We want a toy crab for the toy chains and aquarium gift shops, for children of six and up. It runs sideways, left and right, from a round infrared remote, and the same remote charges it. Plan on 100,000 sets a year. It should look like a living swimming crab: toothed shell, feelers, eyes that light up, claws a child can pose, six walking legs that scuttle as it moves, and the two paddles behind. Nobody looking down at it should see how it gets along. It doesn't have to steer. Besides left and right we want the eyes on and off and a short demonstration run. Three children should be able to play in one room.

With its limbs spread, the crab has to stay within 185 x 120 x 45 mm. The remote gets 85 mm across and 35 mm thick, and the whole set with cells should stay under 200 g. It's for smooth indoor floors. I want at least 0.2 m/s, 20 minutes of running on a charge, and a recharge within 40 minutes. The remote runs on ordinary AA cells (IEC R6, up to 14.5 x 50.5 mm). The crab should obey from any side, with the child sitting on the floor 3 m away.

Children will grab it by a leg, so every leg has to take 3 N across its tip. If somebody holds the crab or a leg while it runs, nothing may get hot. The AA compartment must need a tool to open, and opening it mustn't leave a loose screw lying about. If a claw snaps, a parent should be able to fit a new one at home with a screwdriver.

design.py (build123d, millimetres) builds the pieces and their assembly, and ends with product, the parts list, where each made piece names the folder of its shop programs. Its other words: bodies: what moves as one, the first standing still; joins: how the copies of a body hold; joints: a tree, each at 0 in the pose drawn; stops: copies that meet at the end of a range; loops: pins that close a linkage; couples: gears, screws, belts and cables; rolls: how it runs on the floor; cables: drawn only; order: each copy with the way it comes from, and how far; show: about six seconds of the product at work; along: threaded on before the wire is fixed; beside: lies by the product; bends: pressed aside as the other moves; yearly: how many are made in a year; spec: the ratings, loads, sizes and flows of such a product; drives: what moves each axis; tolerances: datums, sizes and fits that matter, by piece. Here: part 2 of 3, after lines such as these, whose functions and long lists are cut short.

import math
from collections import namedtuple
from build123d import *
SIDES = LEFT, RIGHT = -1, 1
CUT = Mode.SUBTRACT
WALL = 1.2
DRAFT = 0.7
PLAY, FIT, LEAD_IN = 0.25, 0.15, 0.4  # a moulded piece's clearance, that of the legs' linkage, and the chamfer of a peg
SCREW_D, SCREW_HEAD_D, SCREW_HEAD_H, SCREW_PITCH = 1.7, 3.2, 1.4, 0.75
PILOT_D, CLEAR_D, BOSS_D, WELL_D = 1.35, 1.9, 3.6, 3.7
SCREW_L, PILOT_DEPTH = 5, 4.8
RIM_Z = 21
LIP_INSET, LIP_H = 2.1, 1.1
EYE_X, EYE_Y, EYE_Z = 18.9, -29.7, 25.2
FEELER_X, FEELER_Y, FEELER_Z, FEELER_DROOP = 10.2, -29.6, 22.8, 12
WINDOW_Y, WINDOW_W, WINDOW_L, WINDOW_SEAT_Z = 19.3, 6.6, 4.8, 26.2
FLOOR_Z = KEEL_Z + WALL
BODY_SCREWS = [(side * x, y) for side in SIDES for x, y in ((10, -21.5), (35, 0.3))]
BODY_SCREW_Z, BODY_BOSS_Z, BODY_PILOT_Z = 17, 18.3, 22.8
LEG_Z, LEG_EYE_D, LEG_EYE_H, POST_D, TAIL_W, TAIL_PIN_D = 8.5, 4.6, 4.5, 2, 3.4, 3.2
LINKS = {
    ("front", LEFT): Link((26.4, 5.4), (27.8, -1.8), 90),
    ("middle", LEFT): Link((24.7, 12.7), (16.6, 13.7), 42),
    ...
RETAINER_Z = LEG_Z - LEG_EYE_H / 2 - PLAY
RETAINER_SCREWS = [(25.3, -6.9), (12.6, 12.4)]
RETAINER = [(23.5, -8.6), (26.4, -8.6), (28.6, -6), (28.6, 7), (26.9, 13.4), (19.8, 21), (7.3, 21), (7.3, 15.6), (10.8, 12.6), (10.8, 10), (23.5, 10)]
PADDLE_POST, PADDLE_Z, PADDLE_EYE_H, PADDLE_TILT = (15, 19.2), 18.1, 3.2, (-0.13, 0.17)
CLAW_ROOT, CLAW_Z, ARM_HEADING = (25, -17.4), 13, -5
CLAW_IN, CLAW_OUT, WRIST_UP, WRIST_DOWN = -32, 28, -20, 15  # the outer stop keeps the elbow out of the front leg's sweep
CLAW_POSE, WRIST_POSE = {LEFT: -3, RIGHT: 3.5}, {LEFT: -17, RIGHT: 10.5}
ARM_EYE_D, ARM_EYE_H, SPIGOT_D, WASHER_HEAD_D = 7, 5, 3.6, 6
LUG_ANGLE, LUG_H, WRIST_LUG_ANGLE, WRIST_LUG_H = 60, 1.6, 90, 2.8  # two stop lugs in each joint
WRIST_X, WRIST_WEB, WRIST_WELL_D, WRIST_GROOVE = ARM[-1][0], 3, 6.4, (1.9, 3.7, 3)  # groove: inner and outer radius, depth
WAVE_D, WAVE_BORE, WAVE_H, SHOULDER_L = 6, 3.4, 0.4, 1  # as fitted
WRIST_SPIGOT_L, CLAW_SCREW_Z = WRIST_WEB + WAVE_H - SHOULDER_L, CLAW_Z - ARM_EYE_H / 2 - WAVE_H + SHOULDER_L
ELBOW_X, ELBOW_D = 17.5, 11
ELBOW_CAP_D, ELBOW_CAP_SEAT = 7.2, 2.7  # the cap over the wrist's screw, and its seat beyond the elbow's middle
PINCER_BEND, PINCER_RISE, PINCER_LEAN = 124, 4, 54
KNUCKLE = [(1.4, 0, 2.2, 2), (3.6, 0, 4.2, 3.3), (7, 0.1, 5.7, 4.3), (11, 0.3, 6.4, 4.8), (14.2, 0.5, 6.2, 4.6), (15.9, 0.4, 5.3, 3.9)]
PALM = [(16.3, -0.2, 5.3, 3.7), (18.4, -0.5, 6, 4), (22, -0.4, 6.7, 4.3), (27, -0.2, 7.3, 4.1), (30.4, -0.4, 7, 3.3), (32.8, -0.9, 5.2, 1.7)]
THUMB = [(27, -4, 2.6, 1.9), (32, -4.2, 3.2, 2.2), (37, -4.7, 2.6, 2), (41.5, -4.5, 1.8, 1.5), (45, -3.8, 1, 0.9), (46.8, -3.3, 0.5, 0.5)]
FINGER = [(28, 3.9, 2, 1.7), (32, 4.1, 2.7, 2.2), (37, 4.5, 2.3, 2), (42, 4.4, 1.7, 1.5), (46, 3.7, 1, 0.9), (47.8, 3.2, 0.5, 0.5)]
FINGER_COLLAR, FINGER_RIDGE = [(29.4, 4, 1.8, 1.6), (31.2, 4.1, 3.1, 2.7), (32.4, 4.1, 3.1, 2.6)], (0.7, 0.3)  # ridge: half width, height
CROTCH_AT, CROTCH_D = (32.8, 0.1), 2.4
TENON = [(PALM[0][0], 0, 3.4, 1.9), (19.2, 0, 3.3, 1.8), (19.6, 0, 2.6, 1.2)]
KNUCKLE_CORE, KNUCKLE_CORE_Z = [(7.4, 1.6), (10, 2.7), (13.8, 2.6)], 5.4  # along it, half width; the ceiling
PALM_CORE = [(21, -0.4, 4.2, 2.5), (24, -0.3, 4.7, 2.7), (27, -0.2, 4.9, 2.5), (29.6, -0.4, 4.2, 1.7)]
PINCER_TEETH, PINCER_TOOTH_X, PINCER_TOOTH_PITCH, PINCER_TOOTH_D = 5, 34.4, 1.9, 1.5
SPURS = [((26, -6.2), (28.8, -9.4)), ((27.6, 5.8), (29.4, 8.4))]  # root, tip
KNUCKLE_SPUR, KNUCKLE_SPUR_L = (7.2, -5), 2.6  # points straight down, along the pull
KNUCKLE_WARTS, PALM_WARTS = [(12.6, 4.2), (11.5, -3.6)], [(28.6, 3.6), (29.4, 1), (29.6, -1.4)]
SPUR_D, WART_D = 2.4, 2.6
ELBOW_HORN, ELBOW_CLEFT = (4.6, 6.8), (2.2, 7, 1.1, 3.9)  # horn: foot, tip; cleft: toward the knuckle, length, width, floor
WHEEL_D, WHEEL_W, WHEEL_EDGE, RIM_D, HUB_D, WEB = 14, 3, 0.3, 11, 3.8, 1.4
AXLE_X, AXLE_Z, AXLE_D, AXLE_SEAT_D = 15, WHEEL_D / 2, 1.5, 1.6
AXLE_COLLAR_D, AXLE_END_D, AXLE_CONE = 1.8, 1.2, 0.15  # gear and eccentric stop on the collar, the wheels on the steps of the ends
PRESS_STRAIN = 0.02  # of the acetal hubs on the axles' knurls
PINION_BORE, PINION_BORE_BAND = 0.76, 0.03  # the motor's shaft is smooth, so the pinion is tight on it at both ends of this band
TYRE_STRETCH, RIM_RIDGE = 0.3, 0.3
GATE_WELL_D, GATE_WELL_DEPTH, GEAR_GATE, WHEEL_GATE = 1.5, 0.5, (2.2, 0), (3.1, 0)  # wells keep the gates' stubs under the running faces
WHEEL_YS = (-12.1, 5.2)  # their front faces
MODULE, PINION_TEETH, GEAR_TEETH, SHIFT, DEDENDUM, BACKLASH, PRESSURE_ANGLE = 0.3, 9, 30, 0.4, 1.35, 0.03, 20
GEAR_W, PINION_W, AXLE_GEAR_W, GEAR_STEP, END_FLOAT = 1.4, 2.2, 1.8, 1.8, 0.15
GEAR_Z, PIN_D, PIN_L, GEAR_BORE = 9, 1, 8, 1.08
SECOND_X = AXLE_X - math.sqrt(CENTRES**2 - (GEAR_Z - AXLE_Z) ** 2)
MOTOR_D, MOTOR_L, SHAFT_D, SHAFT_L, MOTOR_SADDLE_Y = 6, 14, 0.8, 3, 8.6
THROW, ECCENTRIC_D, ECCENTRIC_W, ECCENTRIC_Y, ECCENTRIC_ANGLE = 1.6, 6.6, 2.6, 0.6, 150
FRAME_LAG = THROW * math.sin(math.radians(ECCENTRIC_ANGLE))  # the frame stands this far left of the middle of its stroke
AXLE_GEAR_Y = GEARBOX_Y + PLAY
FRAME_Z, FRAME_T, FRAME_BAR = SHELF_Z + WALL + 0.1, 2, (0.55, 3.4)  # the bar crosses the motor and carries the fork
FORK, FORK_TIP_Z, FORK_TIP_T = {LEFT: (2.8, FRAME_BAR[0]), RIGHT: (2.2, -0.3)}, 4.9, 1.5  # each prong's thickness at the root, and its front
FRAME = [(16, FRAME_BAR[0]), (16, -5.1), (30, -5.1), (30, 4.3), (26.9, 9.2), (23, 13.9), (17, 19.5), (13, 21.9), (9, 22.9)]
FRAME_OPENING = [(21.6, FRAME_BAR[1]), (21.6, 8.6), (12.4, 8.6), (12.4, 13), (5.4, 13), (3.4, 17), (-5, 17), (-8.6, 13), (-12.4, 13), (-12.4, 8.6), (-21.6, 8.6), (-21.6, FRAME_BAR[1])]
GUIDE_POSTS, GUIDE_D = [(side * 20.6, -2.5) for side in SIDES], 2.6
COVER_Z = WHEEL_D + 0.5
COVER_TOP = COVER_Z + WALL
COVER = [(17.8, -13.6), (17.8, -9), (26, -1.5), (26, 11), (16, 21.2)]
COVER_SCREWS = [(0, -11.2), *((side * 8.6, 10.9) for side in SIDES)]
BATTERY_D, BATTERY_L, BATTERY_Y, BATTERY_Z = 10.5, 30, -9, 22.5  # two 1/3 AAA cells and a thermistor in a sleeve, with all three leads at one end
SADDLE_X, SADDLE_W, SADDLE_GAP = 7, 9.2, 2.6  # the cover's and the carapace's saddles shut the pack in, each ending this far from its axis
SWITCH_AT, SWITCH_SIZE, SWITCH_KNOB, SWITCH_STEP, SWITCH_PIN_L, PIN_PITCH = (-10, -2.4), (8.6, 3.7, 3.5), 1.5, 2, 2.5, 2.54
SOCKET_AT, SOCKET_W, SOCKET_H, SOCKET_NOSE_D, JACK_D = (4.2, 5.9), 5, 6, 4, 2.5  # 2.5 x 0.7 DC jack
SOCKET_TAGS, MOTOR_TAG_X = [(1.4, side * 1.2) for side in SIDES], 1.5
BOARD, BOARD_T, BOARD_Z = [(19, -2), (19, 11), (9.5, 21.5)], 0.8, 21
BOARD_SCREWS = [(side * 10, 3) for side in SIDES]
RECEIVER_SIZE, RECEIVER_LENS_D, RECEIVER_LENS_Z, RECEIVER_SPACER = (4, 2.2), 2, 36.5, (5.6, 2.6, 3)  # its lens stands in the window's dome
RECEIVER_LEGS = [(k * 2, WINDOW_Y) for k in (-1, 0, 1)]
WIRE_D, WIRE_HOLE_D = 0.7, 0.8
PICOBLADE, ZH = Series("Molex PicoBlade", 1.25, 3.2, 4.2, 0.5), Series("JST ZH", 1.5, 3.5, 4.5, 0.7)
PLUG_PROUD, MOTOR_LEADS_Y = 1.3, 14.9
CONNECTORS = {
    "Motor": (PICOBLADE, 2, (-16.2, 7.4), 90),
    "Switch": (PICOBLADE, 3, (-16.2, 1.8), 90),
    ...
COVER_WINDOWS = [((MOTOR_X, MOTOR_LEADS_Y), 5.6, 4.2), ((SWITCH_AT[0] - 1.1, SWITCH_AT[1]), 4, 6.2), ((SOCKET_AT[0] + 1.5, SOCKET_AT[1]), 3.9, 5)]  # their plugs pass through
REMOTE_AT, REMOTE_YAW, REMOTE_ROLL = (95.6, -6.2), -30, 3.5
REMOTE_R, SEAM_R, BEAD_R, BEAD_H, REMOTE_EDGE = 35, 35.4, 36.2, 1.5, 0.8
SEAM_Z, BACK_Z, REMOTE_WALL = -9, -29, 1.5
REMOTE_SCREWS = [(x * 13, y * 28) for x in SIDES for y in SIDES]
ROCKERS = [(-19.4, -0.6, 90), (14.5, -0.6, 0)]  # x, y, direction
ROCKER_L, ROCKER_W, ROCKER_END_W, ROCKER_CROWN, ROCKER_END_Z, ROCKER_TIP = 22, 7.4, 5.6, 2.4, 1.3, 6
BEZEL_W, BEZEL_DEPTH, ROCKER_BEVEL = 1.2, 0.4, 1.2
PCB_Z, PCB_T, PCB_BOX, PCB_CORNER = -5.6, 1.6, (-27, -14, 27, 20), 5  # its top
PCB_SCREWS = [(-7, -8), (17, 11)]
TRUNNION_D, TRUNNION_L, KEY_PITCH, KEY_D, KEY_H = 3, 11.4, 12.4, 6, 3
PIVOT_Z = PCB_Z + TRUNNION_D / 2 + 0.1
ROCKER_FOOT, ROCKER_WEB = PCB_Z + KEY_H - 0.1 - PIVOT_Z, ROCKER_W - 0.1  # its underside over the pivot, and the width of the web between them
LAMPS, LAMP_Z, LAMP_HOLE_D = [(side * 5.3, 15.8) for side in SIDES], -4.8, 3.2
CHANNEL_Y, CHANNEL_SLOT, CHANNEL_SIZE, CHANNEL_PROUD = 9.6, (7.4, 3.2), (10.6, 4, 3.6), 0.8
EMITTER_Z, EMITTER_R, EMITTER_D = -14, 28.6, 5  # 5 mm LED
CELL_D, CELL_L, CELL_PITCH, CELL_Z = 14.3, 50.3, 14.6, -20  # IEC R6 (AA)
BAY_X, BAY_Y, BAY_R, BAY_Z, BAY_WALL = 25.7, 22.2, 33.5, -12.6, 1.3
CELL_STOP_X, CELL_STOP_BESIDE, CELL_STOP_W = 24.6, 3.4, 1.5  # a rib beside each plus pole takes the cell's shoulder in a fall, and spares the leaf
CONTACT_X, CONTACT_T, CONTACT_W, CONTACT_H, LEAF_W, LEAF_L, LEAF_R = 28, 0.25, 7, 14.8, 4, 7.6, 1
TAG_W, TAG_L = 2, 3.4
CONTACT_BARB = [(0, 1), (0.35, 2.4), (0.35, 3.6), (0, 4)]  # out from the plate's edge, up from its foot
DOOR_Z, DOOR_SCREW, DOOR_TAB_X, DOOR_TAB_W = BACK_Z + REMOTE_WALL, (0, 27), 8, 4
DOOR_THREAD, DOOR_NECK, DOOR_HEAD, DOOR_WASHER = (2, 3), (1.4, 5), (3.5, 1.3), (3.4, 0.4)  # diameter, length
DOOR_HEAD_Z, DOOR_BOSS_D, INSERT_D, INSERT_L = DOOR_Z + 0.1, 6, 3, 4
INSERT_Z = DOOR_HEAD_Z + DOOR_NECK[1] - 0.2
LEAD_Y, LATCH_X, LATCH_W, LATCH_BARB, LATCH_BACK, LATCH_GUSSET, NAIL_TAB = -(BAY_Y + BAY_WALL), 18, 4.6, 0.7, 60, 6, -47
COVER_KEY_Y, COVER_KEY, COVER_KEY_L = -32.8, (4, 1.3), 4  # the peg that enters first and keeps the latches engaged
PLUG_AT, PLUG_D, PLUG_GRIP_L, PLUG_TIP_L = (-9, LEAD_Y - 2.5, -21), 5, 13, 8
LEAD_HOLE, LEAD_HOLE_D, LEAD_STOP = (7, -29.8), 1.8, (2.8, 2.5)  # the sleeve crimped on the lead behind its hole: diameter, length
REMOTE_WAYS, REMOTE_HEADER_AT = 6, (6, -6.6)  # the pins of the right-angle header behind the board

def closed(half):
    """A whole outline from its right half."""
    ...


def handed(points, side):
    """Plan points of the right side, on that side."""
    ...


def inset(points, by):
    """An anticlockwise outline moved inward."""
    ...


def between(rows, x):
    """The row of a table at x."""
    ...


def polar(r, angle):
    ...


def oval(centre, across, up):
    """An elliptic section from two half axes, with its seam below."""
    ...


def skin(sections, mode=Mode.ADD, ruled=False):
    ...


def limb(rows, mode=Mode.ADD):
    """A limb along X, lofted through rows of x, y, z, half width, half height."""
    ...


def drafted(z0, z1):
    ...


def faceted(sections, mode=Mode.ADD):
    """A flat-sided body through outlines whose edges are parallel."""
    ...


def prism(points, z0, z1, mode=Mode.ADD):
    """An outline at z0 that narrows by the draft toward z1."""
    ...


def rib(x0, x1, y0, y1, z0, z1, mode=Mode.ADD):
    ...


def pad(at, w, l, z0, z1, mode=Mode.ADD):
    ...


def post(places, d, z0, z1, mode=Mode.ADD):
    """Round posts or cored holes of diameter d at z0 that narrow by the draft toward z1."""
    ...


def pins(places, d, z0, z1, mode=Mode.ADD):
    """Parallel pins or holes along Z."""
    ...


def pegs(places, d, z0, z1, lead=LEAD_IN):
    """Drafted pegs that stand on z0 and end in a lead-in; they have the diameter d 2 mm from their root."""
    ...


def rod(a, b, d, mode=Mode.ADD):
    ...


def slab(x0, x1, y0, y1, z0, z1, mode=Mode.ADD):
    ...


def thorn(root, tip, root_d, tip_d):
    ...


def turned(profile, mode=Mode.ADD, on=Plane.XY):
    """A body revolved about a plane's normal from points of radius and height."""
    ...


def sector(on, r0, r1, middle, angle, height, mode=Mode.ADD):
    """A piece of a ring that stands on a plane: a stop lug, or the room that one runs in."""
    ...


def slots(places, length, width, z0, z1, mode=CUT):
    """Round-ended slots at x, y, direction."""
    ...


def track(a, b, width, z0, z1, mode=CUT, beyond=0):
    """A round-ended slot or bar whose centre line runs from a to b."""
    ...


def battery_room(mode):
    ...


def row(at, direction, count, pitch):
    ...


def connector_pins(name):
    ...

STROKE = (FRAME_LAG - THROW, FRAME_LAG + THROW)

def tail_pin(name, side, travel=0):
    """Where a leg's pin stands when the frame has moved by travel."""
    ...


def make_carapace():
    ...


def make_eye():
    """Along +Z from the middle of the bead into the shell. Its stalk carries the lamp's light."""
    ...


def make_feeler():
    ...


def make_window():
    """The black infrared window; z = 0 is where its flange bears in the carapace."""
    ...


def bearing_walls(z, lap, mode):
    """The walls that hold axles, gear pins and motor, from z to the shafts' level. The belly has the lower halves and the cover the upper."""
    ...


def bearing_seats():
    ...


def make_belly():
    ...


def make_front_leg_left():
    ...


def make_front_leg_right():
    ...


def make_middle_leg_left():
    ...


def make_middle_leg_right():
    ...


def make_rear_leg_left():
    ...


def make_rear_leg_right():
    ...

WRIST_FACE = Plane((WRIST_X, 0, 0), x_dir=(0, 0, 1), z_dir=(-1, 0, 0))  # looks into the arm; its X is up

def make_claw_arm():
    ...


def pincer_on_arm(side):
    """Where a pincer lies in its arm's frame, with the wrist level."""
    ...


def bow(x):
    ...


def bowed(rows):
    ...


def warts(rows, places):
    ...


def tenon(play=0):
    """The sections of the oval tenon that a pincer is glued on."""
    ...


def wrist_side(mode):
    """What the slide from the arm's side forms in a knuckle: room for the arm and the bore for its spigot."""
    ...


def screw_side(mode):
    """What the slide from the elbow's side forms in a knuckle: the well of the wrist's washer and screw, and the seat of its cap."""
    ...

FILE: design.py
def knuckle(side):
    """In its arm's frame, with the wrist level."""
    place = pincer_on_arm(LEFT)
    on_lobe = lambda x, y: (place * Pos(x, y, bow(x))).position
    with BuildPart() as lobe:
        limb(bowed(KNUCKLE))
        warts(KNUCKLE, KNUCKLE_WARTS)
        x, y, z, w, h = bowed(KNUCKLE)[-1]
        skin([oval((x, y, z), (0, w, 0), (0, 0, h)), *tenon()], ruled=True)
    with BuildPart() as part:
        with Locations((ELBOW_X, 0, 0)):
            Sphere(ELBOW_D / 2)
        reach, length, width, floor = ELBOW_CLEFT
        slots([(ELBOW_X + polar(reach, PINCER_BEND)[0], polar(reach, PINCER_BEND)[1], PINCER_BEND + 90)], length, width, floor, ELBOW_D)
        turned([(0, ELBOW_HORN[0]), (SPUR_D / 2, ELBOW_HORN[0]), (0.45, ELBOW_HORN[1]), (0, ELBOW_HORN[1])], on=Plane((ELBOW_X + 0.6, -0.6, 0)))
        add(place * lobe.part)
        root = on_lobe(*KNUCKLE_SPUR)
        turned([(0, -KNUCKLE_SPUR_L), (0.45, -KNUCKLE_SPUR_L), (SPUR_D / 2, 0), (0, 0)], on=Plane(root))
        sections = [[(on_lobe(x, 0) + Vector(*polar(v, PINCER_BEND + 90), 0)) for v in (-half, half)] for x, half in KNUCKLE_CORE]
        corners = [*(left for left, right in sections), *(right for left, right in reversed(sections))]
        prism(inset([(at.X, at.Y) for at in corners], -drafted(-ELBOW_D, KNUCKLE_CORE_Z)), -ELBOW_D, KNUCKLE_CORE_Z, CUT)  # cored from below
        wrist_side(CUT)
        screw_side(CUT)
        for at in (0, 180):  # lugs that stop the wrist
            sector(WRIST_FACE, WRIST_GROOVE[0] + 0.15, WRIST_GROOVE[1] - 0.15, at - (WRIST_UP + WRIST_DOWN) / 2, WRIST_LUG_ANGLE, WRIST_LUG_H)
        if side == RIGHT:
            mirror(about=Plane.XZ, mode=Mode.REPLACE)
    return part.part


def make_knuckle_left():
    return knuckle(LEFT)


def make_knuckle_right():
    return knuckle(RIGHT)


def make_elbow_cap():
    """About the elbow's middle, with Z along the arm."""
    with BuildPart() as cap:
        Sphere(ELBOW_D / 2)
        pins([(0, 0)], ELBOW_CAP_D - 0.1, ELBOW_CAP_SEAT, ELBOW_D, Mode.INTERSECT)
    return cap.part


def pincer(side):
    """X runs from the elbow to the tips and Z out of its back; the left one has the finger toward +Y."""
    with BuildPart() as part:
        limb(bowed(PALM))
        pins([CROTCH_AT], CROTCH_D, -ELBOW_D, ELBOW_D, CUT)
        for rows in (THUMB, FINGER, FINGER_COLLAR):
            limb(bowed(rows))
        for rows, way in ((THUMB, 1), (FINGER, -1)):
            first, *middle, last = rows[:-1]
            limb(bowed([(x, y, FINGER_RIDGE[0], h + FINGER_RIDGE[1]) if (x, y, w, h) in middle else (x, y, FINGER_RIDGE[0] / 2, h / 2) for x, y, w, h in (first, *middle, last)]))
            xs = [PINCER_TOOTH_X + k * PINCER_TOOTH_PITCH for k in range(PINCER_TEETH)]
            for x, y, w, h in (between(rows, x) for x in xs):
                thorn(Vector(x, y + way * (w - 0.7), bow(x)), Vector(x, y + way * (w + 0.55), bow(x)), PINCER_TOOTH_D, 0.7)
        for root, tip in SPURS:
            thorn(Vector(*root, bow(root[0])), Vector(*tip, bow(tip[0])), SPUR_D, 0.9)
        warts(PALM, PALM_WARTS)
        skin([Wire([Edge.make_spline([Vector(x, y + w * c, bow(x) + h * s) for c, s in (polar(1, a) for a in range(10, 171, 20))]),  # cored from the hidden side
                    *Wire.make_polygon([(x, y + polar(w, 170)[0], bow(x) + polar(h, 170)[1]), (x, y - w - 0.3, -6), (x, y + w + 0.3, -6), (x, y + polar(w, 10)[0], bow(x) + polar(h, 10)[1])], close=False).edges()])
              for x, y, w, h in PALM_CORE], CUT)
        mouth_oval, deep_oval = tenon(0.07)[:2]
        skin([mouth_oval, deep_oval, deep_oval.translate((TENON[2][0] - TENON[1][0] + 0.1, 0, 0))], CUT, ruled=True)  # mortise
        if side == RIGHT:
            mirror(about=Plane.XZ, mode=Mode.REPLACE)
    return part.part


def make_pincer_left():
    return pincer(LEFT)


def make_pincer_right():
    return pincer(RIGHT)


# Drive and leg frame

def toothed(teeth, shift, z0, z1):
    """A spur wheel with a tooth on +X. Each flank is an arc through three points of the involute."""
    alpha, pitch = math.radians(PRESSURE_ANGLE), MODULE * teeth / 2
    base, root, tip = pitch * math.cos(alpha), pitch - MODULE * (DEDENDUM - shift), pitch + MODULE * (1 + min(shift, 0.3))
    involute = lambda a: math.tan(a) - a
    half = lambda r: math.degrees((MODULE * (math.pi / 2 + 2 * shift * math.tan(alpha)) - BACKLASH) / (2 * pitch) + involute(alpha) - involute(math.acos(min(base / r, 1))))
    radii = (base, (base + tip) / 2, tip)
    with BuildSketch(Plane.XY.offset(z0), mode=Mode.PRIVATE) as outline:
        with BuildLine():
            for a in (360 * k / teeth for k in range(teeth)):
                for way in SIDES:
                    Line(polar(root, a + way * half(base)), polar(base, a + way * half(base)))
                    ThreePointArc(*(polar(r, a + way * half(r)) for r in radii))
                Line(polar(tip, a - half(tip)), polar(tip, a + half(tip)))
                Line(polar(root, a + half(base)), polar(root, a + 360 / teeth - half(base)))
        make_face()
    extrude(outline.sketch, z1 - z0, dir=(0, 0, 1))


def led_in_bore(d, length, lead=AXLE_CONE):
    turned([(0, 0), (d / 2 + lead, 0), (d / 2, lead), (d / 2, length - lead), (d / 2 + lead, length), (0, length)], CUT)


def pressed_bore(shaft_d, length):
    led_in_bore(round(shaft_d * (1 - PRESS_STRAIN), 2), length)


def gate_well(at):
    post([at], GATE_WELL_D, 0, GATE_WELL_DEPTH, CUT)


def make_pinion():
    with BuildPart() as pinion:
        toothed(PINION_TEETH, SHIFT, 0, PINION_W)
        led_in_bore(PINION_BORE, PINION_W)
    return pinion.part


def make_compound_gear():
    with BuildPart() as gear:
        toothed(GEAR_TEETH, -SHIFT, 0, GEAR_W)
        toothed(PINION_TEETH, SHIFT, GEAR_W, GEAR_W + PINION_W)
        led_in_bore(GEAR_BORE, GEAR_W + PINION_W)
        gate_well(GEAR_GATE)
    return gear.part


def make_axle_gear():
    with BuildPart() as gear:
        toothed(GEAR_TEETH, -SHIFT, 0, AXLE_GEAR_W)
        pressed_bore(AXLE_D, AXLE_GEAR_W)
        gate_well(GEAR_GATE)
    return gear.part


def axle_profile():
    """Points of radius and Y. Each step is a cone that the lead-in of a bore seats on."""
    end, journal, collar, c = AXLE_END_D / 2, AXLE_D / 2, AXLE_COLLAR_D / 2, AXLE_CONE
    front, front_step, gear, eccentric, back_step, back = WHEEL_YS[0], WHEEL_YS[0] + WHEEL_W, AXLE_GEAR_Y + AXLE_GEAR_W, ECCENTRIC_Y, WHEEL_YS[1], WHEEL_YS[1] + WHEEL_W
    return [(0, front), (end - c, front), (end, front + c), (end, front_step - c), (journal, front_step), (journal, gear - c), (collar, gear),
            (collar, eccentric), (journal, eccentric + c), (journal, back_step), (end, back_step + c), (end, back - c), (end - c, back), (0, back)]


def make_axle():
    with BuildPart() as axle:
        turned(axle_profile())
    return axle.part


def ridge(r, z):
    """The section of the ring that keeps a tyre on its rim."""
    return [(r, z - 2 * RIM_RIDGE), (r + RIM_RIDGE, z), (r, z + 2 * RIM_RIDGE)]


def wheel(d, tread=()):
    """Its flat side, z = 0, runs against the pedestal."""
    r, hub, edge = d / 2, HUB_D / 2, WHEEL_EDGE
    with BuildPart() as part:
        turned([(0, 0), (r - edge, 0), (r, edge), *tread, (r, WHEEL_W - edge), (r - edge, WHEEL_W), (r - 1.1, WHEEL_W), (r - 1.2, WEB), (hub + 0.1, WEB), (hub, WHEEL_W), (0, WHEEL_W)])
        pressed_bore(AXLE_END_D, WHEEL_W)
        gate_well(WHEEL_GATE)
    return part.part


def make_drive_wheel():
    return wheel(RIM_D, ridge(RIM_D / 2, WHEEL_W / 2))


def make_idler_wheel():
    return wheel(WHEEL_D)


def make_tyre():  # as moulded; stretched onto the rim, it has the idler wheels' diameter
    bore = (RIM_D - TYRE_STRETCH) / 2
    with BuildPart() as tyre:
        Cylinder((WHEEL_D - TYRE_STRETCH) / 2, WHEEL_W - 0.2)
        fillet(tyre.edges().filter_by(GeomType.CIRCLE), 0.5)
        turned([(0, -WHEEL_W), (bore, -WHEEL_W), *ridge(bore, 0), (bore, WHEEL_W), (0, WHEEL_W)], CUT)
    return tyre.part


def make_eccentric():
    with BuildPart() as eccentric:
        pins([(0, THROW)], ECCENTRIC_D, 0, ECCENTRIC_W)
        chamfer(eccentric.edges().filter_by(GeomType.CIRCLE).sort_by(Axis.Z)[-1], 0.2)
        pressed_bore(AXLE_D, ECCENTRIC_W)
    return eccentric.part


def make_leg_frame():
    """In the middle of its stroke. The eccentric slides it to and fro, and its slots swing the legs' tails."""
    top, cheek = FRAME_Z + FRAME_T, ECCENTRIC_D / 2
    with BuildPart() as frame:
        with BuildSketch(Plane.XY.offset(FRAME_Z)) as plate:
            Polygon(*closed(FRAME), align=None)
            Polygon(*FRAME_OPENING, align=None, mode=CUT)
            fillet(plate.vertices(), 0.8)
        extrude(amount=FRAME_T)
        for side, (root, front) in FORK.items():
            sections = []
            for z, thick in ((FRAME_Z, root), (FORK_TIP_Z, FORK_TIP_T)):
                x0, x1 = sorted(AXLE_X + side * x for x in (cheek, cheek + thick))
                sections.append([(x, y, z) for x, y in inset([(x0, front), (x1, front), (x1, FRAME_BAR[1]), (x0, FRAME_BAR[1])], drafted(FRAME_Z, z))])
            faceted(sections)
        for name, side in LINKS:
            ends = [(x - travel + FRAME_LAG, y) for travel in (STROKE[0], FRAME_LAG, STROKE[1]) for x, y in [tail_pin(name, side, travel)]]
            track(min(ends, key=lambda at: at[1]), max(ends, key=lambda at: at[1]), TAIL_PIN_D + FIT, FRAME_Z, top, beyond=0.05)
        for x, y in GUIDE_POSTS:
            track((x - THROW, y), (x + THROW, y), GUIDE_D + FIT, FRAME_Z, top, beyond=0.1)
    return frame.part


def make_gear_cover():
    paddle_posts = [(side * PADDLE_POST[0], PADDLE_POST[1]) for side in SIDES]
    paddle_seat = PADDLE_Z - PADDLE_EYE_H / 2 - 0.1
    with BuildPart() as cover:
        with BuildSketch(Plane.XY.offset(COVER_Z)) as plate:
            Polygon(*closed(COVER), align=None)
            fillet(plate.vertices(), 1.5)
        extrude(amount=WALL)
        bearing_walls(COVER_Z, 0.7, Mode.ADD)
        bearing_seats()
        pad((SOCKET_AT[0] - 1.3, SOCKET_AT[1]), WALL, 3.2, COVER_Z, FLOOR_Z + SOCKET_H)  # takes the push of the plug
        pad((SWITCH_AT[0] + 1.6, SWITCH_AT[1]), WALL, 4.6, COVER_Z, FLOOR_Z + SWITCH_SIZE[2])  # keeps the switch in its nest
        for side in SIDES:  # the battery's saddles and end stops
            pad((side * SADDLE_X, BATTERY_Y), WALL, SADDLE_W, COVER_TOP, BATTERY_Z - SADDLE_GAP)
            pad((side * (BATTERY_L / 2 + 0.85), BATTERY_Y), 1.5, 5, COVER_TOP, BATTERY_Z + 0.5)
        battery_room(CUT)
        post(BOARD_SCREWS, BOSS_D + 0.1, COVER_TOP, BOARD_Z)
        post(BOARD_SCREWS, PILOT_D, BOARD_Z, BOARD_Z - PILOT_DEPTH, CUT)
        for side in SIDES:  # rests under the board's back
            pad((side * 6, WINDOW_Y), WALL, 3, COVER_TOP, BOARD_Z)
        pins(paddle_posts, BOSS_D - 0.4, COVER_TOP, paddle_seat)
        pegs(paddle_posts, POST_D, paddle_seat, RIM_Z - LIP_H, 0.3)
        pins(COVER_SCREWS, CLEAR_D, COVER_Z, COVER_TOP, CUT)
        pins(GUIDE_POSTS, GUIDE_D + 0.1, COVER_Z, COVER_TOP, CUT)
        for (x, y), w, l in COVER_WINDOWS:
            slab(x - w / 2, x + w / 2, y - l / 2, y + l / 2, COVER_Z, COVER_TOP, CUT)
    return cover.part


def make_leg_retainer():
    """The right one; turned over, it serves on the left."""
    low = RETAINER_Z - WALL
    with BuildPart() as retainer:
        with BuildSketch(Plane.XY.offset(low)) as plate:
            Polygon(*RETAINER, align=None)
            fillet(plate.vertices(), 1.2)
        extrude(amount=WALL)
        pins(RETAINER_SCREWS, CLEAR_D, low, RETAINER_Z, CUT)
        pins(sorted({link.post for link in LINKS.values()}), POST_D + 0.05, low, RETAINER_Z, CUT)
    return retainer.part


def make_crab_board():
    with BuildPart() as board:
        with BuildSketch() as plate:
            Polygon(*closed(BOARD), align=None)
            fillet(plate.vertices(), 1.5)
        extrude(amount=BOARD_T)
        pins(BOARD_SCREWS, CLEAR_D, 0, BOARD_T, CUT)
        pins(RECEIVER_LEGS, WIRE_HOLE_D, 0, BOARD_T, CUT)
        for name, (series, *_) in CONNECTORS.items():
            pins(connector_pins(name), series.hole, 0, BOARD_T, CUT)
    return board.part


# Remote

def rocker_outline(at, z, grow_l=0, grow_w=0):
    l, w, end = ROCKER_L / 2 + grow_l, ROCKER_W / 2 + grow_w, ROCKER_END_W / 2 + grow_w
    with BuildSketch(Plane((*at[:2], z), x_dir=(*polar(1, at[2]), 0), z_dir=(0, 0, 1)), mode=Mode.PRIVATE) as outline:
        with BuildLine():
            for side in SIDES:
                ThreePointArc((-l, side * end), (0, side * w), (l, side * end))
                Line((side * l, -end), (side * l, end))
        make_face()
        fillet(outline.vertices(), 0.5 + grow_w)
    return outline.sketch


def beside_rocker(at, along, across):
    (ax, ay), (bx, by) = polar(along, at[2]), polar(across, at[2] + 90)
    return at[0] + ax + bx, at[1] + ay + by


KEYS = [(*beside_rocker(at, side * KEY_PITCH / 2, 0), at[2]) for at in ROCKERS for side in SIDES]


def make_rocker():
    """About its trunnions, with the key along X."""
    low, crown, end = ROCKER_FOOT, ROCKER_CROWN - PIVOT_Z, ROCKER_END_Z - PIVOT_Z
    foot_x = ROCKER_L / 2 - 0.3
    foot_z = (PCB_Z - PIVOT_Z + foot_x * math.sin(math.radians(ROCKER_TIP))) / math.cos(math.radians(ROCKER_TIP))
    radius = ((ROCKER_L / 2) ** 2 + (crown - end) ** 2) / (2 * (crown - end))
    with BuildPart() as rocker:
        extrude(rocker_outline((0, 0, 0), low), crown + 1 - low, dir=(0, 0, 1), taper=DRAFT)
        rod((0, -ROCKER_W, crown - radius), (0, ROCKER_W, crown - radius), 2 * radius, Mode.INTERSECT)
        fillet([e for e in rocker.edges() if e.bounding_box().min.Z > end - 0.2], 0.3)
        for side in SIDES:  # the bevels, widest at the crown
            corners = [(ROCKER_W / 2 - ROCKER_BEVEL, crown), (ROCKER_W / 2, crown - ROCKER_BEVEL), (ROCKER_W / 2, crown)]
            faceted([[(end_x, side * y, z) for y, z in corners] for end_x in (-ROCKER_L, ROCKER_L)], CUT)
        rod((0, -TRUNNION_L / 2, 0), (0, TRUNNION_L / 2, 0), TRUNNION_D)
        slab(-TRUNNION_D / 2, TRUNNION_D / 2, -ROCKER_WEB / 2, ROCKER_WEB / 2, 0, low + 0.2)
        for side in SIDES:  # cored from behind, with feet that meet the board
            rib(*sorted((side * 2, side * 5.3)), -2.2, 2.2, low, end - 0.5, CUT)
            rib(*sorted((side * 7.1, side * 9.6)), -1.7, 1.7, low, end - 1, CUT)
            slab(*sorted((side * (foot_x - 1), side * foot_x)), -2, 2, foot_z, low)
    return rocker.part


def face_openings(z0, z1, mode):
    for at in ROCKERS:
        extrude(rocker_outline(at, z0, 0.6, PLAY), z1 - z0, dir=(0, 0, 1), mode=mode)
    pins(LAMPS, LAMP_HOLE_D, z0, z1, mode)
    slab(-CHANNEL_SLOT[0] / 2, CHANNEL_SLOT[0] / 2, CHANNEL_Y - CHANNEL_SLOT[1] / 2, CHANNEL_Y + CHANNEL_SLOT[1] / 2, z0, z1, mode)

def make_remote_face():
    inner, under, floor = REMOTE_R - REMOTE_WALL, -REMOTE_WALL, BAY_Z + BAY_WALL
    with BuildPart() as face:
        turned([(0, 0), (REMOTE_R, 0), (SEAM_R, SEAM_Z + BEAD_H), (BEAD_R - 0.3, SEAM_Z + BEAD_H), (BEAD_R, SEAM_Z + BEAD_H - 0.4), (BEAD_R, SEAM_Z), (SEAM_R - 0.5, SEAM_Z),
                (SEAM_R - 0.6, SEAM_Z + 1.1), (inner + 0.3, SEAM_Z + 1.1), (inner, under), (0, under)])
        fillet(face.edges().sort_by(Axis.Z)[-1], REMOTE_EDGE)
        for at in ROCKERS:  # forks for the trunnions
            for side in SIDES:
                size = (TRUNNION_D + 2.6, 1.5)
                pad(beside_rocker(at, 0, side * (TRUNNION_L / 2 - 0.7)), *size[::-1 if at[2] else 1], under, PCB_Z)
            with BuildSketch(Plane((*at[:2], PIVOT_Z - 1.5), x_dir=(0, 0, 1), z_dir=(*polar(1, at[2] + 90), 0))):
                SlotCenterToCenter(3, TRUNNION_D + 0.2)
            extrude(amount=TRUNNION_L / 2 + 0.3, both=True, mode=CUT)
            extrude(rocker_outline(at, -BEZEL_DEPTH, BEZEL_W + 0.2, BEZEL_W), BEZEL_DEPTH, dir=(0, 0, 1), mode=CUT)
        pins(LAMPS, LAMP_HOLE_D + 1, -BEZEL_DEPTH, 0, CUT)
        face_openings(under, 0, CUT)
        for places, z in ((PCB_SCREWS, PCB_Z), (REMOTE_SCREWS, floor)):
            post(places, BOSS_D + 0.2, under, z)
            post(places, PILOT_D, z, under, CUT)
        keeper = [(-0.65, -LEAD_Y - 0.05), (0.65, -LEAD_Y - 0.05), (0.65, EMITTER_R + 0.1), (-0.65, EMITTER_R + 0.1)]  # passes a blow on the emitter to the bay's wall
        heel = inset(keeper, drafted(under, EMITTER_Z - 2))
        faceted([[(x, y, under) for x, y in keeper], [(x, y, EMITTER_Z - 2) for x, y in heel], [(x, y + lead, EMITTER_Z - 3) for (x, y), lead in zip(heel, (0.6, 0.6, -0.6, -0.6))]])
    return face.part


def chord(r, x0, x1, y0, y1, z0, z1, mode=Mode.ADD):
    """What a circle about the remote's axis and a rectangle share, drafted from z0 to z1."""
    with BuildPart(mode=Mode.PRIVATE) as part:
        post([(0, 0)], 2 * r, z0, z1)
        rib(x0, x1, y0, y1, z0, z1, Mode.INTERSECT)
    add(part.part, mode=mode)


def remote_drum(wall=0):
    """The back's outside, or the room that far inside it."""
    with BuildPart(mode=Mode.PRIVATE) as drum:
        turned([(0, SEAM_Z), (SEAM_R - wall, SEAM_Z), (REMOTE_R - wall, BACK_Z + wall), (0, BACK_Z + wall)])
        fillet(drum.edges().sort_by(Axis.Z)[0], REMOTE_EDGE / (1 + wall))
    add(drum.part, mode=CUT if wall else Mode.ADD)


# Contacts: the end of the bay, the middle, and how many cells each touches.
CONTACTS = [(LEFT, CELL_PITCH, 1), (RIGHT, -CELL_PITCH, 1), (RIGHT, CELL_PITCH / 2, 2), (LEFT, -CELL_PITCH / 2, 2)]


def back_openings(mode):
    """What the core forms through the back's floor: the ways of the door's tabs, the lead cover's slots, and the holes of tags, screws and the lead."""
    floor = BAY_Z + BAY_WALL
    for side in SIDES:
        pad((side * DOOR_TAB_X, LEAD_Y + BAY_WALL / 2), DOOR_TAB_W + 0.9, BAY_WALL + 2.4, floor, DOOR_Z - 0.2, mode)
        slab(side * LATCH_X - LATCH_W / 2 - 0.1, side * LATCH_X + LATCH_W / 2 + 0.1, LATCH_Y - 2.1, LATCH_Y, BAY_Z, floor, mode)
    for side, y, cells in CONTACTS[:2]:
        slab(*sorted((side * (CONTACT_X - 1), side * CONTACT_X)), y - TAG_W / 2 - 0.2, y + TAG_W / 2 + 0.2, BAY_Z, floor, mode)
    pins(REMOTE_SCREWS, CLEAR_D, BAY_Z, floor, mode)
    pins([LEAD_HOLE], LEAD_HOLE_D, BAY_Z, floor, mode)
    pad((0, COVER_KEY_Y), COVER_KEY[0] + 0.2, COVER_KEY[1] + 0.2, floor, BAY_Z, mode)


def emitter_hole(mode):
    rod((0, BAY_R - 1, EMITTER_Z), (0, 2 * REMOTE_R, EMITTER_Z), EMITTER_D + 0.1, mode)


def door_tongue(grow, z0, z1, mode=Mode.ADD):
    x, y = DOOR_SCREW
    slots([(x, (y + BAY_Y) / 2, 90)], y - BAY_Y + DOOR_BOSS_D + 2 * grow, DOOR_BOSS_D + 2 * grow, z0, z1, mode)


def make_remote_back():
    floor, inner, seat = BAY_Z + BAY_WALL, SEAM_R - REMOTE_WALL, DOOR_Z + REMOTE_WALL
    wells = [at for at in REMOTE_SCREWS if at[1] > 0]
    with BuildPart() as cradle:  # for the emitter, whose flange stops behind it
        pad((0, EMITTER_R + 1.6), EMITTER_D + 3, 1.5, DOOR_Z, EMITTER_Z)
        rod((0, EMITTER_R, EMITTER_Z), (0, BAY_R, EMITTER_Z), EMITTER_D + 0.1, CUT)
    with BuildPart() as room:
        pins([(0, 0)], 2 * inner, floor, SEAM_Z + 2)
        chord(inner - 0.1, -21.5, 21.5, -LEAD_Y, inner + 1, floor, DOOR_Z)
        for side in SIDES:
            chord(inner - 0.1, *sorted((side * (CONTACT_X + BAY_WALL), side * (inner + 1))), -13.5, 13.5, floor, DOOR_Z)
        post(wells, WELL_D + 2.9, BACK_Z, floor, CUT)
        door_tongue(1.4, BACK_Z + 1.4, seat + 1.2, CUT)
        post([DOOR_SCREW], DOOR_BOSS_D + 0.2, seat, INSERT_Z + INSERT_L + 1.5, CUT)
        rib(-2, 2, BAY_Y, DOOR_SCREW[1], seat, INSERT_Z + INSERT_L + 1, CUT)
        add(cradle.part, mode=CUT)
        post([at[:2] for at in ROCKERS], BOSS_D - 0.6, floor, PCB_Z - PCB_T, CUT)
    with BuildPart() as back:
        remote_drum()
        pins([(0, 0)], 2 * (SEAM_R - 0.65), SEAM_Z, SEAM_Z + 1)
        add(room.part, mode=CUT)
        post([at[:2] for at in ROCKERS], BOSS_D - 1.2, SEAM_Z, PCB_Z - PCB_T)
        chord(BAY_R + 0.1, -BAY_X - 0.2, BAY_X + 0.2, -BAY_Y - 0.1, BAY_Y + 0.1, BACK_Z, BAY_Z, CUT)  # bay for three AA cells
        chord(BAY_R + 0.15, -CONTACT_X - 0.6, CONTACT_X + 0.6, -BAY_Y - 0.15, BAY_Y + 0.15, BACK_Z, DOOR_Z, CUT)
        door_tongue(0.15, BACK_Z, seat, CUT)
        post([DOOR_SCREW], DOOR_WASHER[0] + 0.3, seat, INSERT_Z, CUT)
        pins([DOOR_SCREW], INSERT_D, INSERT_Z, INSERT_Z + INSERT_L + 0.4, CUT)
        for side, y, cells in CONTACTS:
            half = (CONTACT_W + (cells - 1) * CELL_PITCH) / 2
            sections = []
            for z, gap in ((DOOR_Z, 1.2), (BAY_Z, CONTACT_T - 0.05)):  # a slot that narrows until it wedges the plate, and the leaves' way to the cells
                wall, edge, lip = CONTACT_X + drafted(z, BAY_Z), half + 0.1 + drafted(z, BAY_Z), half - 0.9 + drafted(z, BAY_Z)
                corners = [(BAY_X - 1, lip), (wall - gap, lip), (wall - gap, edge), (wall, edge)]
                sections.append([(side * u, y + way * v, z) for way in SIDES for u, v in corners[::way]])
            faceted(sections, CUT)
        for k, side in zip((-1, 0, 1), (LEFT, RIGHT, LEFT)):  # the cells' stops, at their plus ends
            y = k * CELL_PITCH - CELL_STOP_BESIDE
            rib(*sorted((side * CELL_STOP_X, side * (BAY_X + BAY_WALL / 2))), y - CELL_STOP_W, y, BAY_Z, DOOR_Z)
        rib(-2 * REMOTE_R, 2 * REMOTE_R, -2 * REMOTE_R, LEAD_Y + drafted(BACK_Z, BAY_Z), BACK_Z, BAY_Z, CUT)  # the lead's pocket
        post(wells, WELL_D + 0.4, BACK_Z, BAY_Z, CUT)
        back_openings(CUT)
        emitter_hole(CUT)
    return back.part


def make_battery_door():
    seat = DOOR_Z + REMOTE_WALL
    with BuildPart() as door:
        chord(BAY_R - 0.05, -CONTACT_X - 0.4, CONTACT_X + 0.4, -BAY_Y + 0.05, BAY_Y - 0.05, DOOR_Z, BACK_Z)
        door_tongue(0, BACK_Z, DOOR_Z)
        pins([DOOR_SCREW], DOOR_BOSS_D, DOOR_Z, seat)
        pins([DOOR_SCREW], WELL_D, BACK_Z, DOOR_HEAD_Z, CUT)
        pins([DOOR_SCREW], DOOR_THREAD[0] + 0.2, DOOR_Z, seat, CUT)
        for side in SIDES:
            slab(side * DOOR_TAB_X - DOOR_TAB_W / 2, side * DOOR_TAB_X + DOOR_TAB_W / 2, LEAD_Y + 0.2, -BAY_Y + 1.6, DOOR_Z, DOOR_Z + WALL)
    return door.part


LATCH_Y = LEAD_Y - 0.6  # the slots' edge, which the barbs' backs lie on
BARB_Z = BAY_Z + BAY_WALL + LATCH_BARB / math.tan(math.radians(LATCH_BACK))


def make_lead_cover():
    floor, edge = BAY_Z + BAY_WALL, LEAD_Y - 0.1
    with BuildPart() as cover:
        remote_drum()
        remote_drum(REMOTE_WALL)
        rib(-REMOTE_R, REMOTE_R, -2 * REMOTE_R, edge + drafted(BACK_Z, BAY_Z), BACK_Z, BAY_Z, Mode.INTERSECT)
        sector(Plane.XY.offset(BAY_Z - 2), REMOTE_R - 0.5, BEAD_R + 1.3, NAIL_TAB, 5, 2)
        pad((0, COVER_KEY_Y - 0.3), COVER_KEY[0] + 0.6, COVER_KEY[1] + 1.2, DOOR_Z, BAY_Z)
        w, l = (size / 2 for size in COVER_KEY)
        sections = [(BAY_Z, 0, 0), (BAY_Z + COVER_KEY_L - 1, 0.03, 0.03), (BAY_Z + COVER_KEY_L, 0.7, 0.35)]
        faceted([[(u * (w - a), COVER_KEY_Y + v * (l - b), z) for u, v in ((-1, -1), (1, -1), (1, 1), (-1, 1))] for z, a, b in sections])
        for x in (-LATCH_X, LATCH_X):  # latches
            slab(x - LATCH_W / 2, x + LATCH_W / 2, LATCH_Y - 0.25, LEAD_Y + 1, BACK_Z, DOOR_Z, CUT)
            lean = drafted(DOOR_Z, floor)
            sections = [(DOOR_Z, 0, -1.95, -0.25), (floor, lean, -1.15, 0), (BARB_Z, lean + 0.01, -1.14, LATCH_BARB), (floor + 2.5, lean + 0.05, -1.1, -0.45)]
            faceted([[(x + u * (LATCH_W / 2 - narrow), LATCH_Y + v, z) for u, v in ((-1, back), (1, back), (1, front), (-1, front))] for z, narrow, back, front in sections])
            sections = [(DOOR_Z, 0.6, -3.6), (DOOR_Z + LATCH_GUSSET, 0.5, -1.6)]
            faceted([[(x + u * half, LATCH_Y + v, z) for u, v in ((-1, back), (1, back), (1, -1), (-1, -1))] for z, half, back in sections])
    return cover.part


LEAF_ANGLE = math.degrees(math.asin((CONTACT_X - CELL_L / 2 - 2 * (LEAF_R + CONTACT_T)) / LEAF_L))
FOLD_Y = CONTACT_H - LEAF_R - CONTACT_T
PLATE_H = FOLD_Y - 1


def contact(cells):
    """A plate in XY whose top edge carries a folded leaf for each cell."""
    half, middles = (CONTACT_W + (cells - 1) * CELL_PITCH) / 2, [(k - (cells - 1) / 2) * CELL_PITCH for k in range(cells)]
    bend = lambda r, a: (FOLD_Y + polar(r, a)[0], CONTACT_T + LEAF_R + polar(r, a)[1])
    with BuildPart() as part:
        with BuildSketch():
            with Locations((0, PLATE_H / 2)):
                RectangleRounded(2 * half, PLATE_H, 0.5)
            for side in SIDES:  # barbs that bite into the slot's sides
                Polygon(*handed([(half + x, y) for x, y in CONTACT_BARB], side), align=None)
            if cells == 1:
                with Locations((0, -TAG_L / 2)):
                    Rectangle(TAG_W, TAG_L)
        extrude(amount=CONTACT_T)
        for x in middles:
            with BuildSketch(Plane.YZ.offset(x - LEAF_W / 2)):
                with BuildLine():
                    ends = []
                    for r in (LEAF_R, LEAF_R + CONTACT_T):
                        fold = ThreePointArc(bend(r, -90), bend(r, 0), bend(r, 90 - LEAF_ANGLE))
                        ends.append((Line(fold @ 0, (PLATE_H, (fold @ 0).Y)) @ 1, PolarLine(fold @ 1, LEAF_L, 180 - LEAF_ANGLE) @ 1))
                    for a, b in zip(*ends):
                        Line(a, b)
                make_face()
            extrude(amount=LEAF_W, dir=(1, 0, 0))
    return part.part


def make_end_contact():
    return contact(1)


def make_bridge_contact():
    return contact(2)


KEY_PEG_D, KEY_PEG_PITCH = 1, 4.8
KEY_PEGS = [beside_rocker(key, 0, side * KEY_PEG_PITCH / 2) for key in KEYS for side in SIDES]
REMOTE_PINS = row(REMOTE_HEADER_AT, 0, REMOTE_WAYS, PICOBLADE.pitch)
LAMP_LEGS = [(x + side * PIN_PITCH / 2, y) for x, y in LAMPS for side in SIDES]


def pcb_outline():
    x0, y0, x1, y1 = PCB_BOX
    return closed([(x1 - PCB_CORNER / 2, y0), (x1, y0 + PCB_CORNER / 2), (x1, y1 - PCB_CORNER), (x1 - PCB_CORNER, y1)])


def make_remote_board():
    with BuildPart() as board:
        with BuildSketch():
            Polygon(*pcb_outline(), align=None)
        extrude(amount=PCB_T)
        pins(PCB_SCREWS, CLEAR_D, 0, PCB_T, CUT)
        pins(KEY_PEGS, KEY_PEG_D, 0, PCB_T, CUT)
        pins(LAMP_LEGS, WIRE_HOLE_D, 0, PCB_T, CUT)
        pins(REMOTE_PINS, PICOBLADE.hole, 0, PCB_T, CUT)
    return board.part


# Bought parts

def cross_recess(top):
    for w, l in ((0.4, 1.7), (1.7, 0.4)):
        slab(-w / 2, w / 2, -l / 2, l / 2, top - 0.7, top, CUT)


def tapping_screw(shoulder=()):
    """z = 0 is the face that bears on the work."""
    r, head, rise = SCREW_D / 2, SCREW_HEAD_D / 2, SHOULDER_L if shoulder else 0
    turned([(0, -SCREW_L), (0.15, -SCREW_L), (r, 1.4 - SCREW_L), (r, 0), *(shoulder or [(head, 0)]), (head, rise + 0.8), (head - 0.5, rise + SCREW_HEAD_H), (0, rise + SCREW_HEAD_H)])
    cross_recess(rise + SCREW_HEAD_H)


def make_screw():
    with BuildPart() as screw:
        tapping_screw()
    return screw.part


def make_washer_screw():
    collar, neck, flange = SPIGOT_D / 2, WAVE_BORE / 2 - 0.05, WASHER_HEAD_D / 2
    with BuildPart() as screw:
        tapping_screw([(collar - 0.15, 0), (collar, 0.15), (collar, 0.3), (neck, 0.3), (neck, SHOULDER_L), (flange, SHOULDER_L), (flange, SHOULDER_L + 0.5), (SCREW_HEAD_D / 2, SHOULDER_L + 0.5)])
    return screw.part


def make_wave_washer():
    with BuildPart() as washer:
        pins([(0, 0)], WAVE_D, 0, WAVE_H)
        pins([(0, 0)], WAVE_BORE, 0, WAVE_H, CUT)
    return washer.part


def make_door_screw():
    (thread, thread_l), (neck, neck_l), (head, head_h) = ((d / 2, length) for d, length in (DOOR_THREAD, DOOR_NECK, DOOR_HEAD))
    tip = -neck_l - thread_l
    with BuildPart() as screw:
        turned([(0, tip), (thread - 0.3, tip), (thread, tip + 0.3), (thread, -neck_l), (neck, -neck_l), (neck, 0), (head, 0), (head, head_h - 0.5), (head - 0.5, head_h), (0, head_h)])
        cross_recess(head_h)
    return screw.part


def make_door_washer():
    with BuildPart() as washer:
        pins([(0, 0)], DOOR_WASHER[0], 0, DOOR_WASHER[1])
        pins([(0, 0)], DOOR_NECK[0], 0, DOOR_WASHER[1], CUT)
    return washer.part


def make_door_insert():
    with BuildPart() as insert:
        pins([(0, 0)], INSERT_D, -INSERT_L, 0)
        pins([(0, 0)], DOOR_THREAD[0], -INSERT_L, 0, CUT)
    return insert.part


def plug_body(series, ways, mode):
    """The part of a plug that enters its header, with its key."""
    l, w = (ways - 1) * series.pitch / 2 + 1, series.width / 2
    slab(-l, l, 0.45 - w, w - 0.45, 1.2, series.height, mode)
    slab(0.6 - l, l - 0.6, -w, 0, 2.2, series.height, mode)


def header(series, ways, angled=False):
    """Its mouth looks along +Z and its row runs along X. The pins of an angled one leave toward +Y."""
    l, w = (ways - 1) * series.pitch / 2 + 1.5, series.width / 2
    with BuildPart() as part:
        slab(-l, l, -w, w, 0, series.height)
        plug_body(series, ways, CUT)
        for x, y in row((0, 0), 0, ways, series.pitch):
            rod(*(((x, 0, 0.5), (x, w + 2.3, 0.5)) if angled else ((x, 0, 0), (x, 0, -2))), series.hole - 0.15)
    return part.part


def plug(series, ways):
    l, w = (ways - 1) * series.pitch / 2 + 1.5, series.width / 2
    with BuildPart() as part:
        plug_body(series, ways, Mode.ADD)
        slab(-l, l, -w, w, series.height, series.height + PLUG_PROUD)
    return part.part


def make_gear_pin():
    with BuildPart() as pin:
        pins([(0, 0)], PIN_D, 0, PIN_L)
        chamfer(pin.edges().filter_by(GeomType.CIRCLE), 0.1)
    return pin.part


def make_motor():
    with BuildPart() as motor:
        pins([(0, 0)], MOTOR_D, -MOTOR_L, 0)
        chamfer(motor.edges().filter_by(GeomType.CIRCLE), 0.2)
        pins([(0, 0)], SHAFT_D + 0.06, 2 - MOTOR_L, 0, CUT)
        pins([(0, 0)], MOTOR_D - 1.4, 3 - MOTOR_L, -2, CUT)
        pins([(side * MOTOR_TAG_X, 0) for side in SIDES], 0.8, -MOTOR_L - 0.2, -MOTOR_L)
    return motor.part


def make_motor_rotor():
    with BuildPart() as rotor:
        pins([(0, 0)], SHAFT_D, 2.05 - MOTOR_L, SHAFT_L)
        pins([(0, 0)], MOTOR_D - 1.7, 3.05 - MOTOR_L, -2.05)
    return rotor.part


def make_battery():
    with BuildPart() as battery:
        Cylinder(BATTERY_D / 2, BATTERY_L)
        fillet(battery.edges().filter_by(GeomType.CIRCLE), 0.8)
    return battery.part


def switch_body(size, travel, legs):
    """A slide switch with its face on z = 0 and its knob toward +Z."""
    l, w, h = size
    with BuildPart() as body:
        slab(-l / 2, l / 2, -w / 2, w / 2, -h, 0)
        slab(-2 - travel / 2, 2 + travel / 2, -1.3, 1.3, -1.9, -0.3, CUT)
        slab(-1 - travel / 2, 1 + travel / 2, -0.8, 0.8, -0.3, 0, CUT)
        for x in legs:
            slab(x - 0.3, x + 0.3, -0.15, 0.15, -h - SWITCH_PIN_L, -h)
    return body.part


def make_power_switch():
    return switch_body(SWITCH_SIZE, SWITCH_STEP, (-PIN_PITCH, 0, PIN_PITCH))


def make_channel_switch():
    return switch_body(CHANNEL_SIZE, 2 * SWITCH_STEP, ())


def switch_slider(height):
    slab(-2, 2, -1.27, 1.27, -1.9, -0.3)
    slab(-SWITCH_KNOB / 2, SWITCH_KNOB / 2, -SWITCH_KNOB / 2, SWITCH_KNOB / 2, -0.3, height)


def make_power_knob():
    with BuildPart() as knob:
        switch_slider(WALL + 0.6)
    return knob.part


def make_channel_knob():
    top = CHANNEL_PROUD - PCB_Z - CHANNEL_SIZE[2]
    with BuildPart() as knob:
        switch_slider(top)
        for x in (-0.3, 0.3):  # grooves for a fingertip
            slab(x - 0.15, x + 0.15, -SWITCH_KNOB, SWITCH_KNOB, top - 0.2, top, CUT)
    return knob.part


def make_charge_socket():
    with BuildPart() as socket:
        slab(-SOCKET_W / 2, SOCKET_W / 2, -SOCKET_W / 2, SOCKET_W / 2, 0, SOCKET_H)
        pins([(0, 0)], SOCKET_NOSE_D, -WALL, 0)
        pins([(0, 0)], JACK_D + 0.1, -WALL, SOCKET_H - 0.6, CUT)
        pins([(0, 0)], 0.7, 0, SOCKET_H)
        pins(SOCKET_TAGS, 0.8, SOCKET_H, SOCKET_H + 1.5)
    return socket.part


def make_charge_plug():
    with BuildPart() as plug:
        turned([(0, 0), (1.4, 0), (PLUG_D / 2, 4), (PLUG_D / 2, PLUG_GRIP_L), (JACK_D / 2, PLUG_GRIP_L), (JACK_D / 2, PLUG_GRIP_L + PLUG_TIP_L), (0, PLUG_GRIP_L + PLUG_TIP_L)])
        pins([(0, 0)], 0.8, PLUG_GRIP_L + 1, PLUG_GRIP_L + PLUG_TIP_L, CUT)
    return plug.part


def make_lead_stop():
    with BuildPart() as stop:
        pins([(0, 0)], LEAD_STOP[0], 0, LEAD_STOP[1])
        slots([(0, 0, 90)], 2 * WIRE_D + 0.1, WIRE_D + 0.05, 0, LEAD_STOP[1])
    return stop.part


def make_receiver():
    """On its spacer, whose neck is as slim as the receiver; z = 0 is the board's top."""
    (l, w), (spacer_l, spacer_w, spacer_h), lens = RECEIVER_SIZE, RECEIVER_SPACER, RECEIVER_LENS_Z - BOARD_Z - BOARD_T
    with BuildPart() as receiver:
        slab(-spacer_l / 2, spacer_l / 2, -spacer_w / 2, spacer_w / 2, 0, spacer_h)
        slab(-l / 2, l / 2, -w / 2, w / 2, spacer_h, lens - 0.8)
        pins([(0, 0)], RECEIVER_LENS_D, lens - 0.8, lens + RECEIVER_LENS_D / 2)
        fillet(receiver.edges().sort_by(Axis.Z)[-1], RECEIVER_LENS_D / 2 - 0.05)
        pins([(x, 0) for x, y in RECEIVER_LEGS], 0.5, -2, 0)
    return receiver.part


def lamp(d, length, legs):
    with BuildPart() as part:
        pins([(0, 0)], d, 1, length)
        fillet(part.edges().sort_by(Axis.Z)[-1], d / 2 - 0.15)
        pins([(0, 0)], d + 0.8, 0, 1)
        for x in (-1.25, 1.25):
            slab(x - 0.25, x + 0.25, -0.25, 0.25, -legs, 0)
    return part.part


def make_lamp():
    return lamp(3, 5.16, 4)


def make_emitter():
    return lamp(EMITTER_D, 8.6, 1)


def make_key():
    """A silicone key dome with a carbon pill, on two pegs."""
    with BuildPart() as key:
        turned([(KEY_D / 2, 0), (KEY_D / 2, 0.6), (2.4, 0.6), (1.6, 1.9), (1.6, KEY_H), (0, KEY_H), (0, 0.55), (1.2, 0.55), (1.2, 1.8), (1.9, 0.6), (1.9, 0)])
        pins([(0, side * KEY_PEG_PITCH / 2) for side in SIDES], KEY_PEG_D + 0.06, -PCB_T, 0.3)
    return key.part


def make_cell():
    with BuildPart() as cell:
        pins([(0, 0)], CELL_D, 0, CELL_L - 1.2)
        chamfer(cell.edges().filter_by(GeomType.CIRCLE), 0.45)
        pins([(0, 0)], 5.1, CELL_L - 1.2, CELL_L)
    return cell.part


# Places

DOWN = Rot(180, 0, 0)
FORWARD = Rot(90, 0, 0)  # turns +Z toward the eyes
BACKWARD = Rot(-90, 0, 0)
REMOTE_LEAN = math.degrees(math.atan((BEAD_R - REMOTE_R) / (SEAM_Z - BACK_Z - REMOTE_EDGE)))
REMOTE = Pos(*REMOTE_AT, polar(BEAD_R, REMOTE_LEAN)[0] - polar(SEAM_Z, REMOTE_LEAN)[1]) * Rot(0, 0, REMOTE_YAW) * Rot(90 - REMOTE_LEAN, 0, 0) * Rot(0, 0, -REMOTE_ROLL)
POWER_SWITCH = Pos(*SWITCH_AT, FLOOR_Z) * Rot(0, 0, 90) * DOWN
CHANNEL_SWITCH = REMOTE * Pos(0, CHANNEL_Y, PCB_Z + CHANNEL_SIZE[2])
REMOTE_HEADER = REMOTE * Pos(REMOTE_HEADER_AT[0], REMOTE_HEADER_AT[1] + 0.5, PCB_Z - PCB_T - PICOBLADE.width / 2) * FORWARD
SOCKETS = {**{name: (series, ways, Pos(*at, BOARD_Z + BOARD_T) * Rot(0, 0, direction)) for name, (series, ways, at, direction) in CONNECTORS.items()},
           "Remote": (PICOBLADE, REMOTE_WAYS, REMOTE_HEADER)}


def meshed(pinion_angle, toward):
    """How far a wheel is turned when it meshes with a pinion that sees it in that direction."""
    return toward + 180 - (180 - (toward - pinion_angle) * PINION_TEETH) / GEAR_TEETH


FIRST_ANGLE = meshed(0, 0)
SECOND_ANGLE = meshed(FIRST_ANGLE, 0)
AXLE_ANGLE = meshed(SECOND_ANGLE, math.degrees(math.atan2(AXLE_Z - GEAR_Z, AXLE_X - SECOND_X)))


def leg_at(name, side):
    x, y = LINKS[name, side].post
    return Pos(side * x, y, LEG_Z)


def arm_at(side):
    return Pos(side * CLAW_ROOT[0], CLAW_ROOT[1], CLAW_Z) * Rot(0, 0, 90 - side * (90 - ARM_HEADING - CLAW_POSE[side]))


def knuckle_at(side):
    return arm_at(side) * Rot(side * WRIST_POSE[side], 0, 0)


def pincer_at(side):
    return knuckle_at(side) * pincer_on_arm(side)


def spigot_ends():
    """Where the screws of the two claw roots and the two wrists bear."""
    return [*(Pos(side * CLAW_ROOT[0], CLAW_ROOT[1], CLAW_SCREW_Z) * DOWN for side in SIDES), *(arm_at(side) * Pos(WRIST_X + WRIST_SPIGOT_L, 0, 0) * Rot(0, 90, 0) for side in SIDES)]


def wheels_at(x):
    return [Pos(x, WHEEL_YS[0] + WHEEL_W, AXLE_Z) * FORWARD, Pos(x, WHEEL_YS[1], AXLE_Z) * BACKWARD]


def rocker_at(k):
    return REMOTE * Pos(*ROCKERS[k][:2], PIVOT_Z) * Rot(0, 0, ROCKERS[k][2])


def contact_at(side, y):
    return REMOTE * Plane((side * CONTACT_X, y, BAY_Z), x_dir=(0, side, 0), z_dir=(-side, 0, 0)).location


def header_at(name):
    series, ways, place = SOCKETS[name]
    return place * header(series, ways, angled=name == "Remote")


def plug_at(name):
    series, ways, place = SOCKETS[name]
    return place * plug(series, ways)


def spot(place, *point):
    return list((place * Pos(*point)).position)


def way(place, *direction):
    return list((place * Pos(*direction)).position - place.position)


if __name__ == "__main__":
    screw, washer_screw, lamp_3, cell, key = make_screw(), make_washer_screw(), make_lamp(), make_cell(), make_key()
    eye, feeler, arm, retainer, rocker = make_eye(), make_feeler(), make_claw_arm(), make_leg_retainer(), make_rocker()
    axle, gear, gear_pin, drive_wheel, idler_wheel, tyre = make_axle(), make_compound_gear(), make_gear_pin(), make_drive_wheel(), make_idler_wheel(), make_tyre()
    end_contact, bridge_contact, wave_washer, elbow_cap = make_end_contact(), make_bridge_contact(), make_wave_washer(), make_elbow_cap()
    assembly = Compound(children=[
        make_belly(),  # Belly-1
        make_carapace(),  # Carapace-1
        *[Pos(side * EYE_X, EYE_Y, EYE_Z) * BACKWARD * eye for side in SIDES],  # Eye
        *[Pos(side * FEELER_X, FEELER_Y, FEELER_Z) * Rot(0, 90 - side * (90 - FEELER_DROOP), 0) * feeler for side in SIDES],  # Feeler
        Pos(0, WINDOW_Y, WINDOW_SEAT_Z) * make_window(),  # Window-1
        *[Pos(x, y, BODY_SCREW_Z) * DOWN * screw for x, y in BODY_SCREWS],  # Shell screw
        leg_at("front", LEFT) * make_front_leg_left(),  # Front leg left-1
        leg_at("middle", LEFT) * make_middle_leg_left(),  # Middle leg left-1
        leg_at("rear", LEFT) * make_rear_leg_left(),  # Rear leg left-1
        leg_at("front", RIGHT) * make_front_leg_right(),  # Front leg right-1
        leg_at("middle", RIGHT) * make_middle_leg_right(),  # Middle leg right-1
        leg_at("rear", RIGHT) * make_rear_leg_right(),  # Rear leg right-1
        Pos(0, 0, 2 * RETAINER_Z - WALL) * Rot(0, 180, 0) * retainer,  # Leg retainer-1
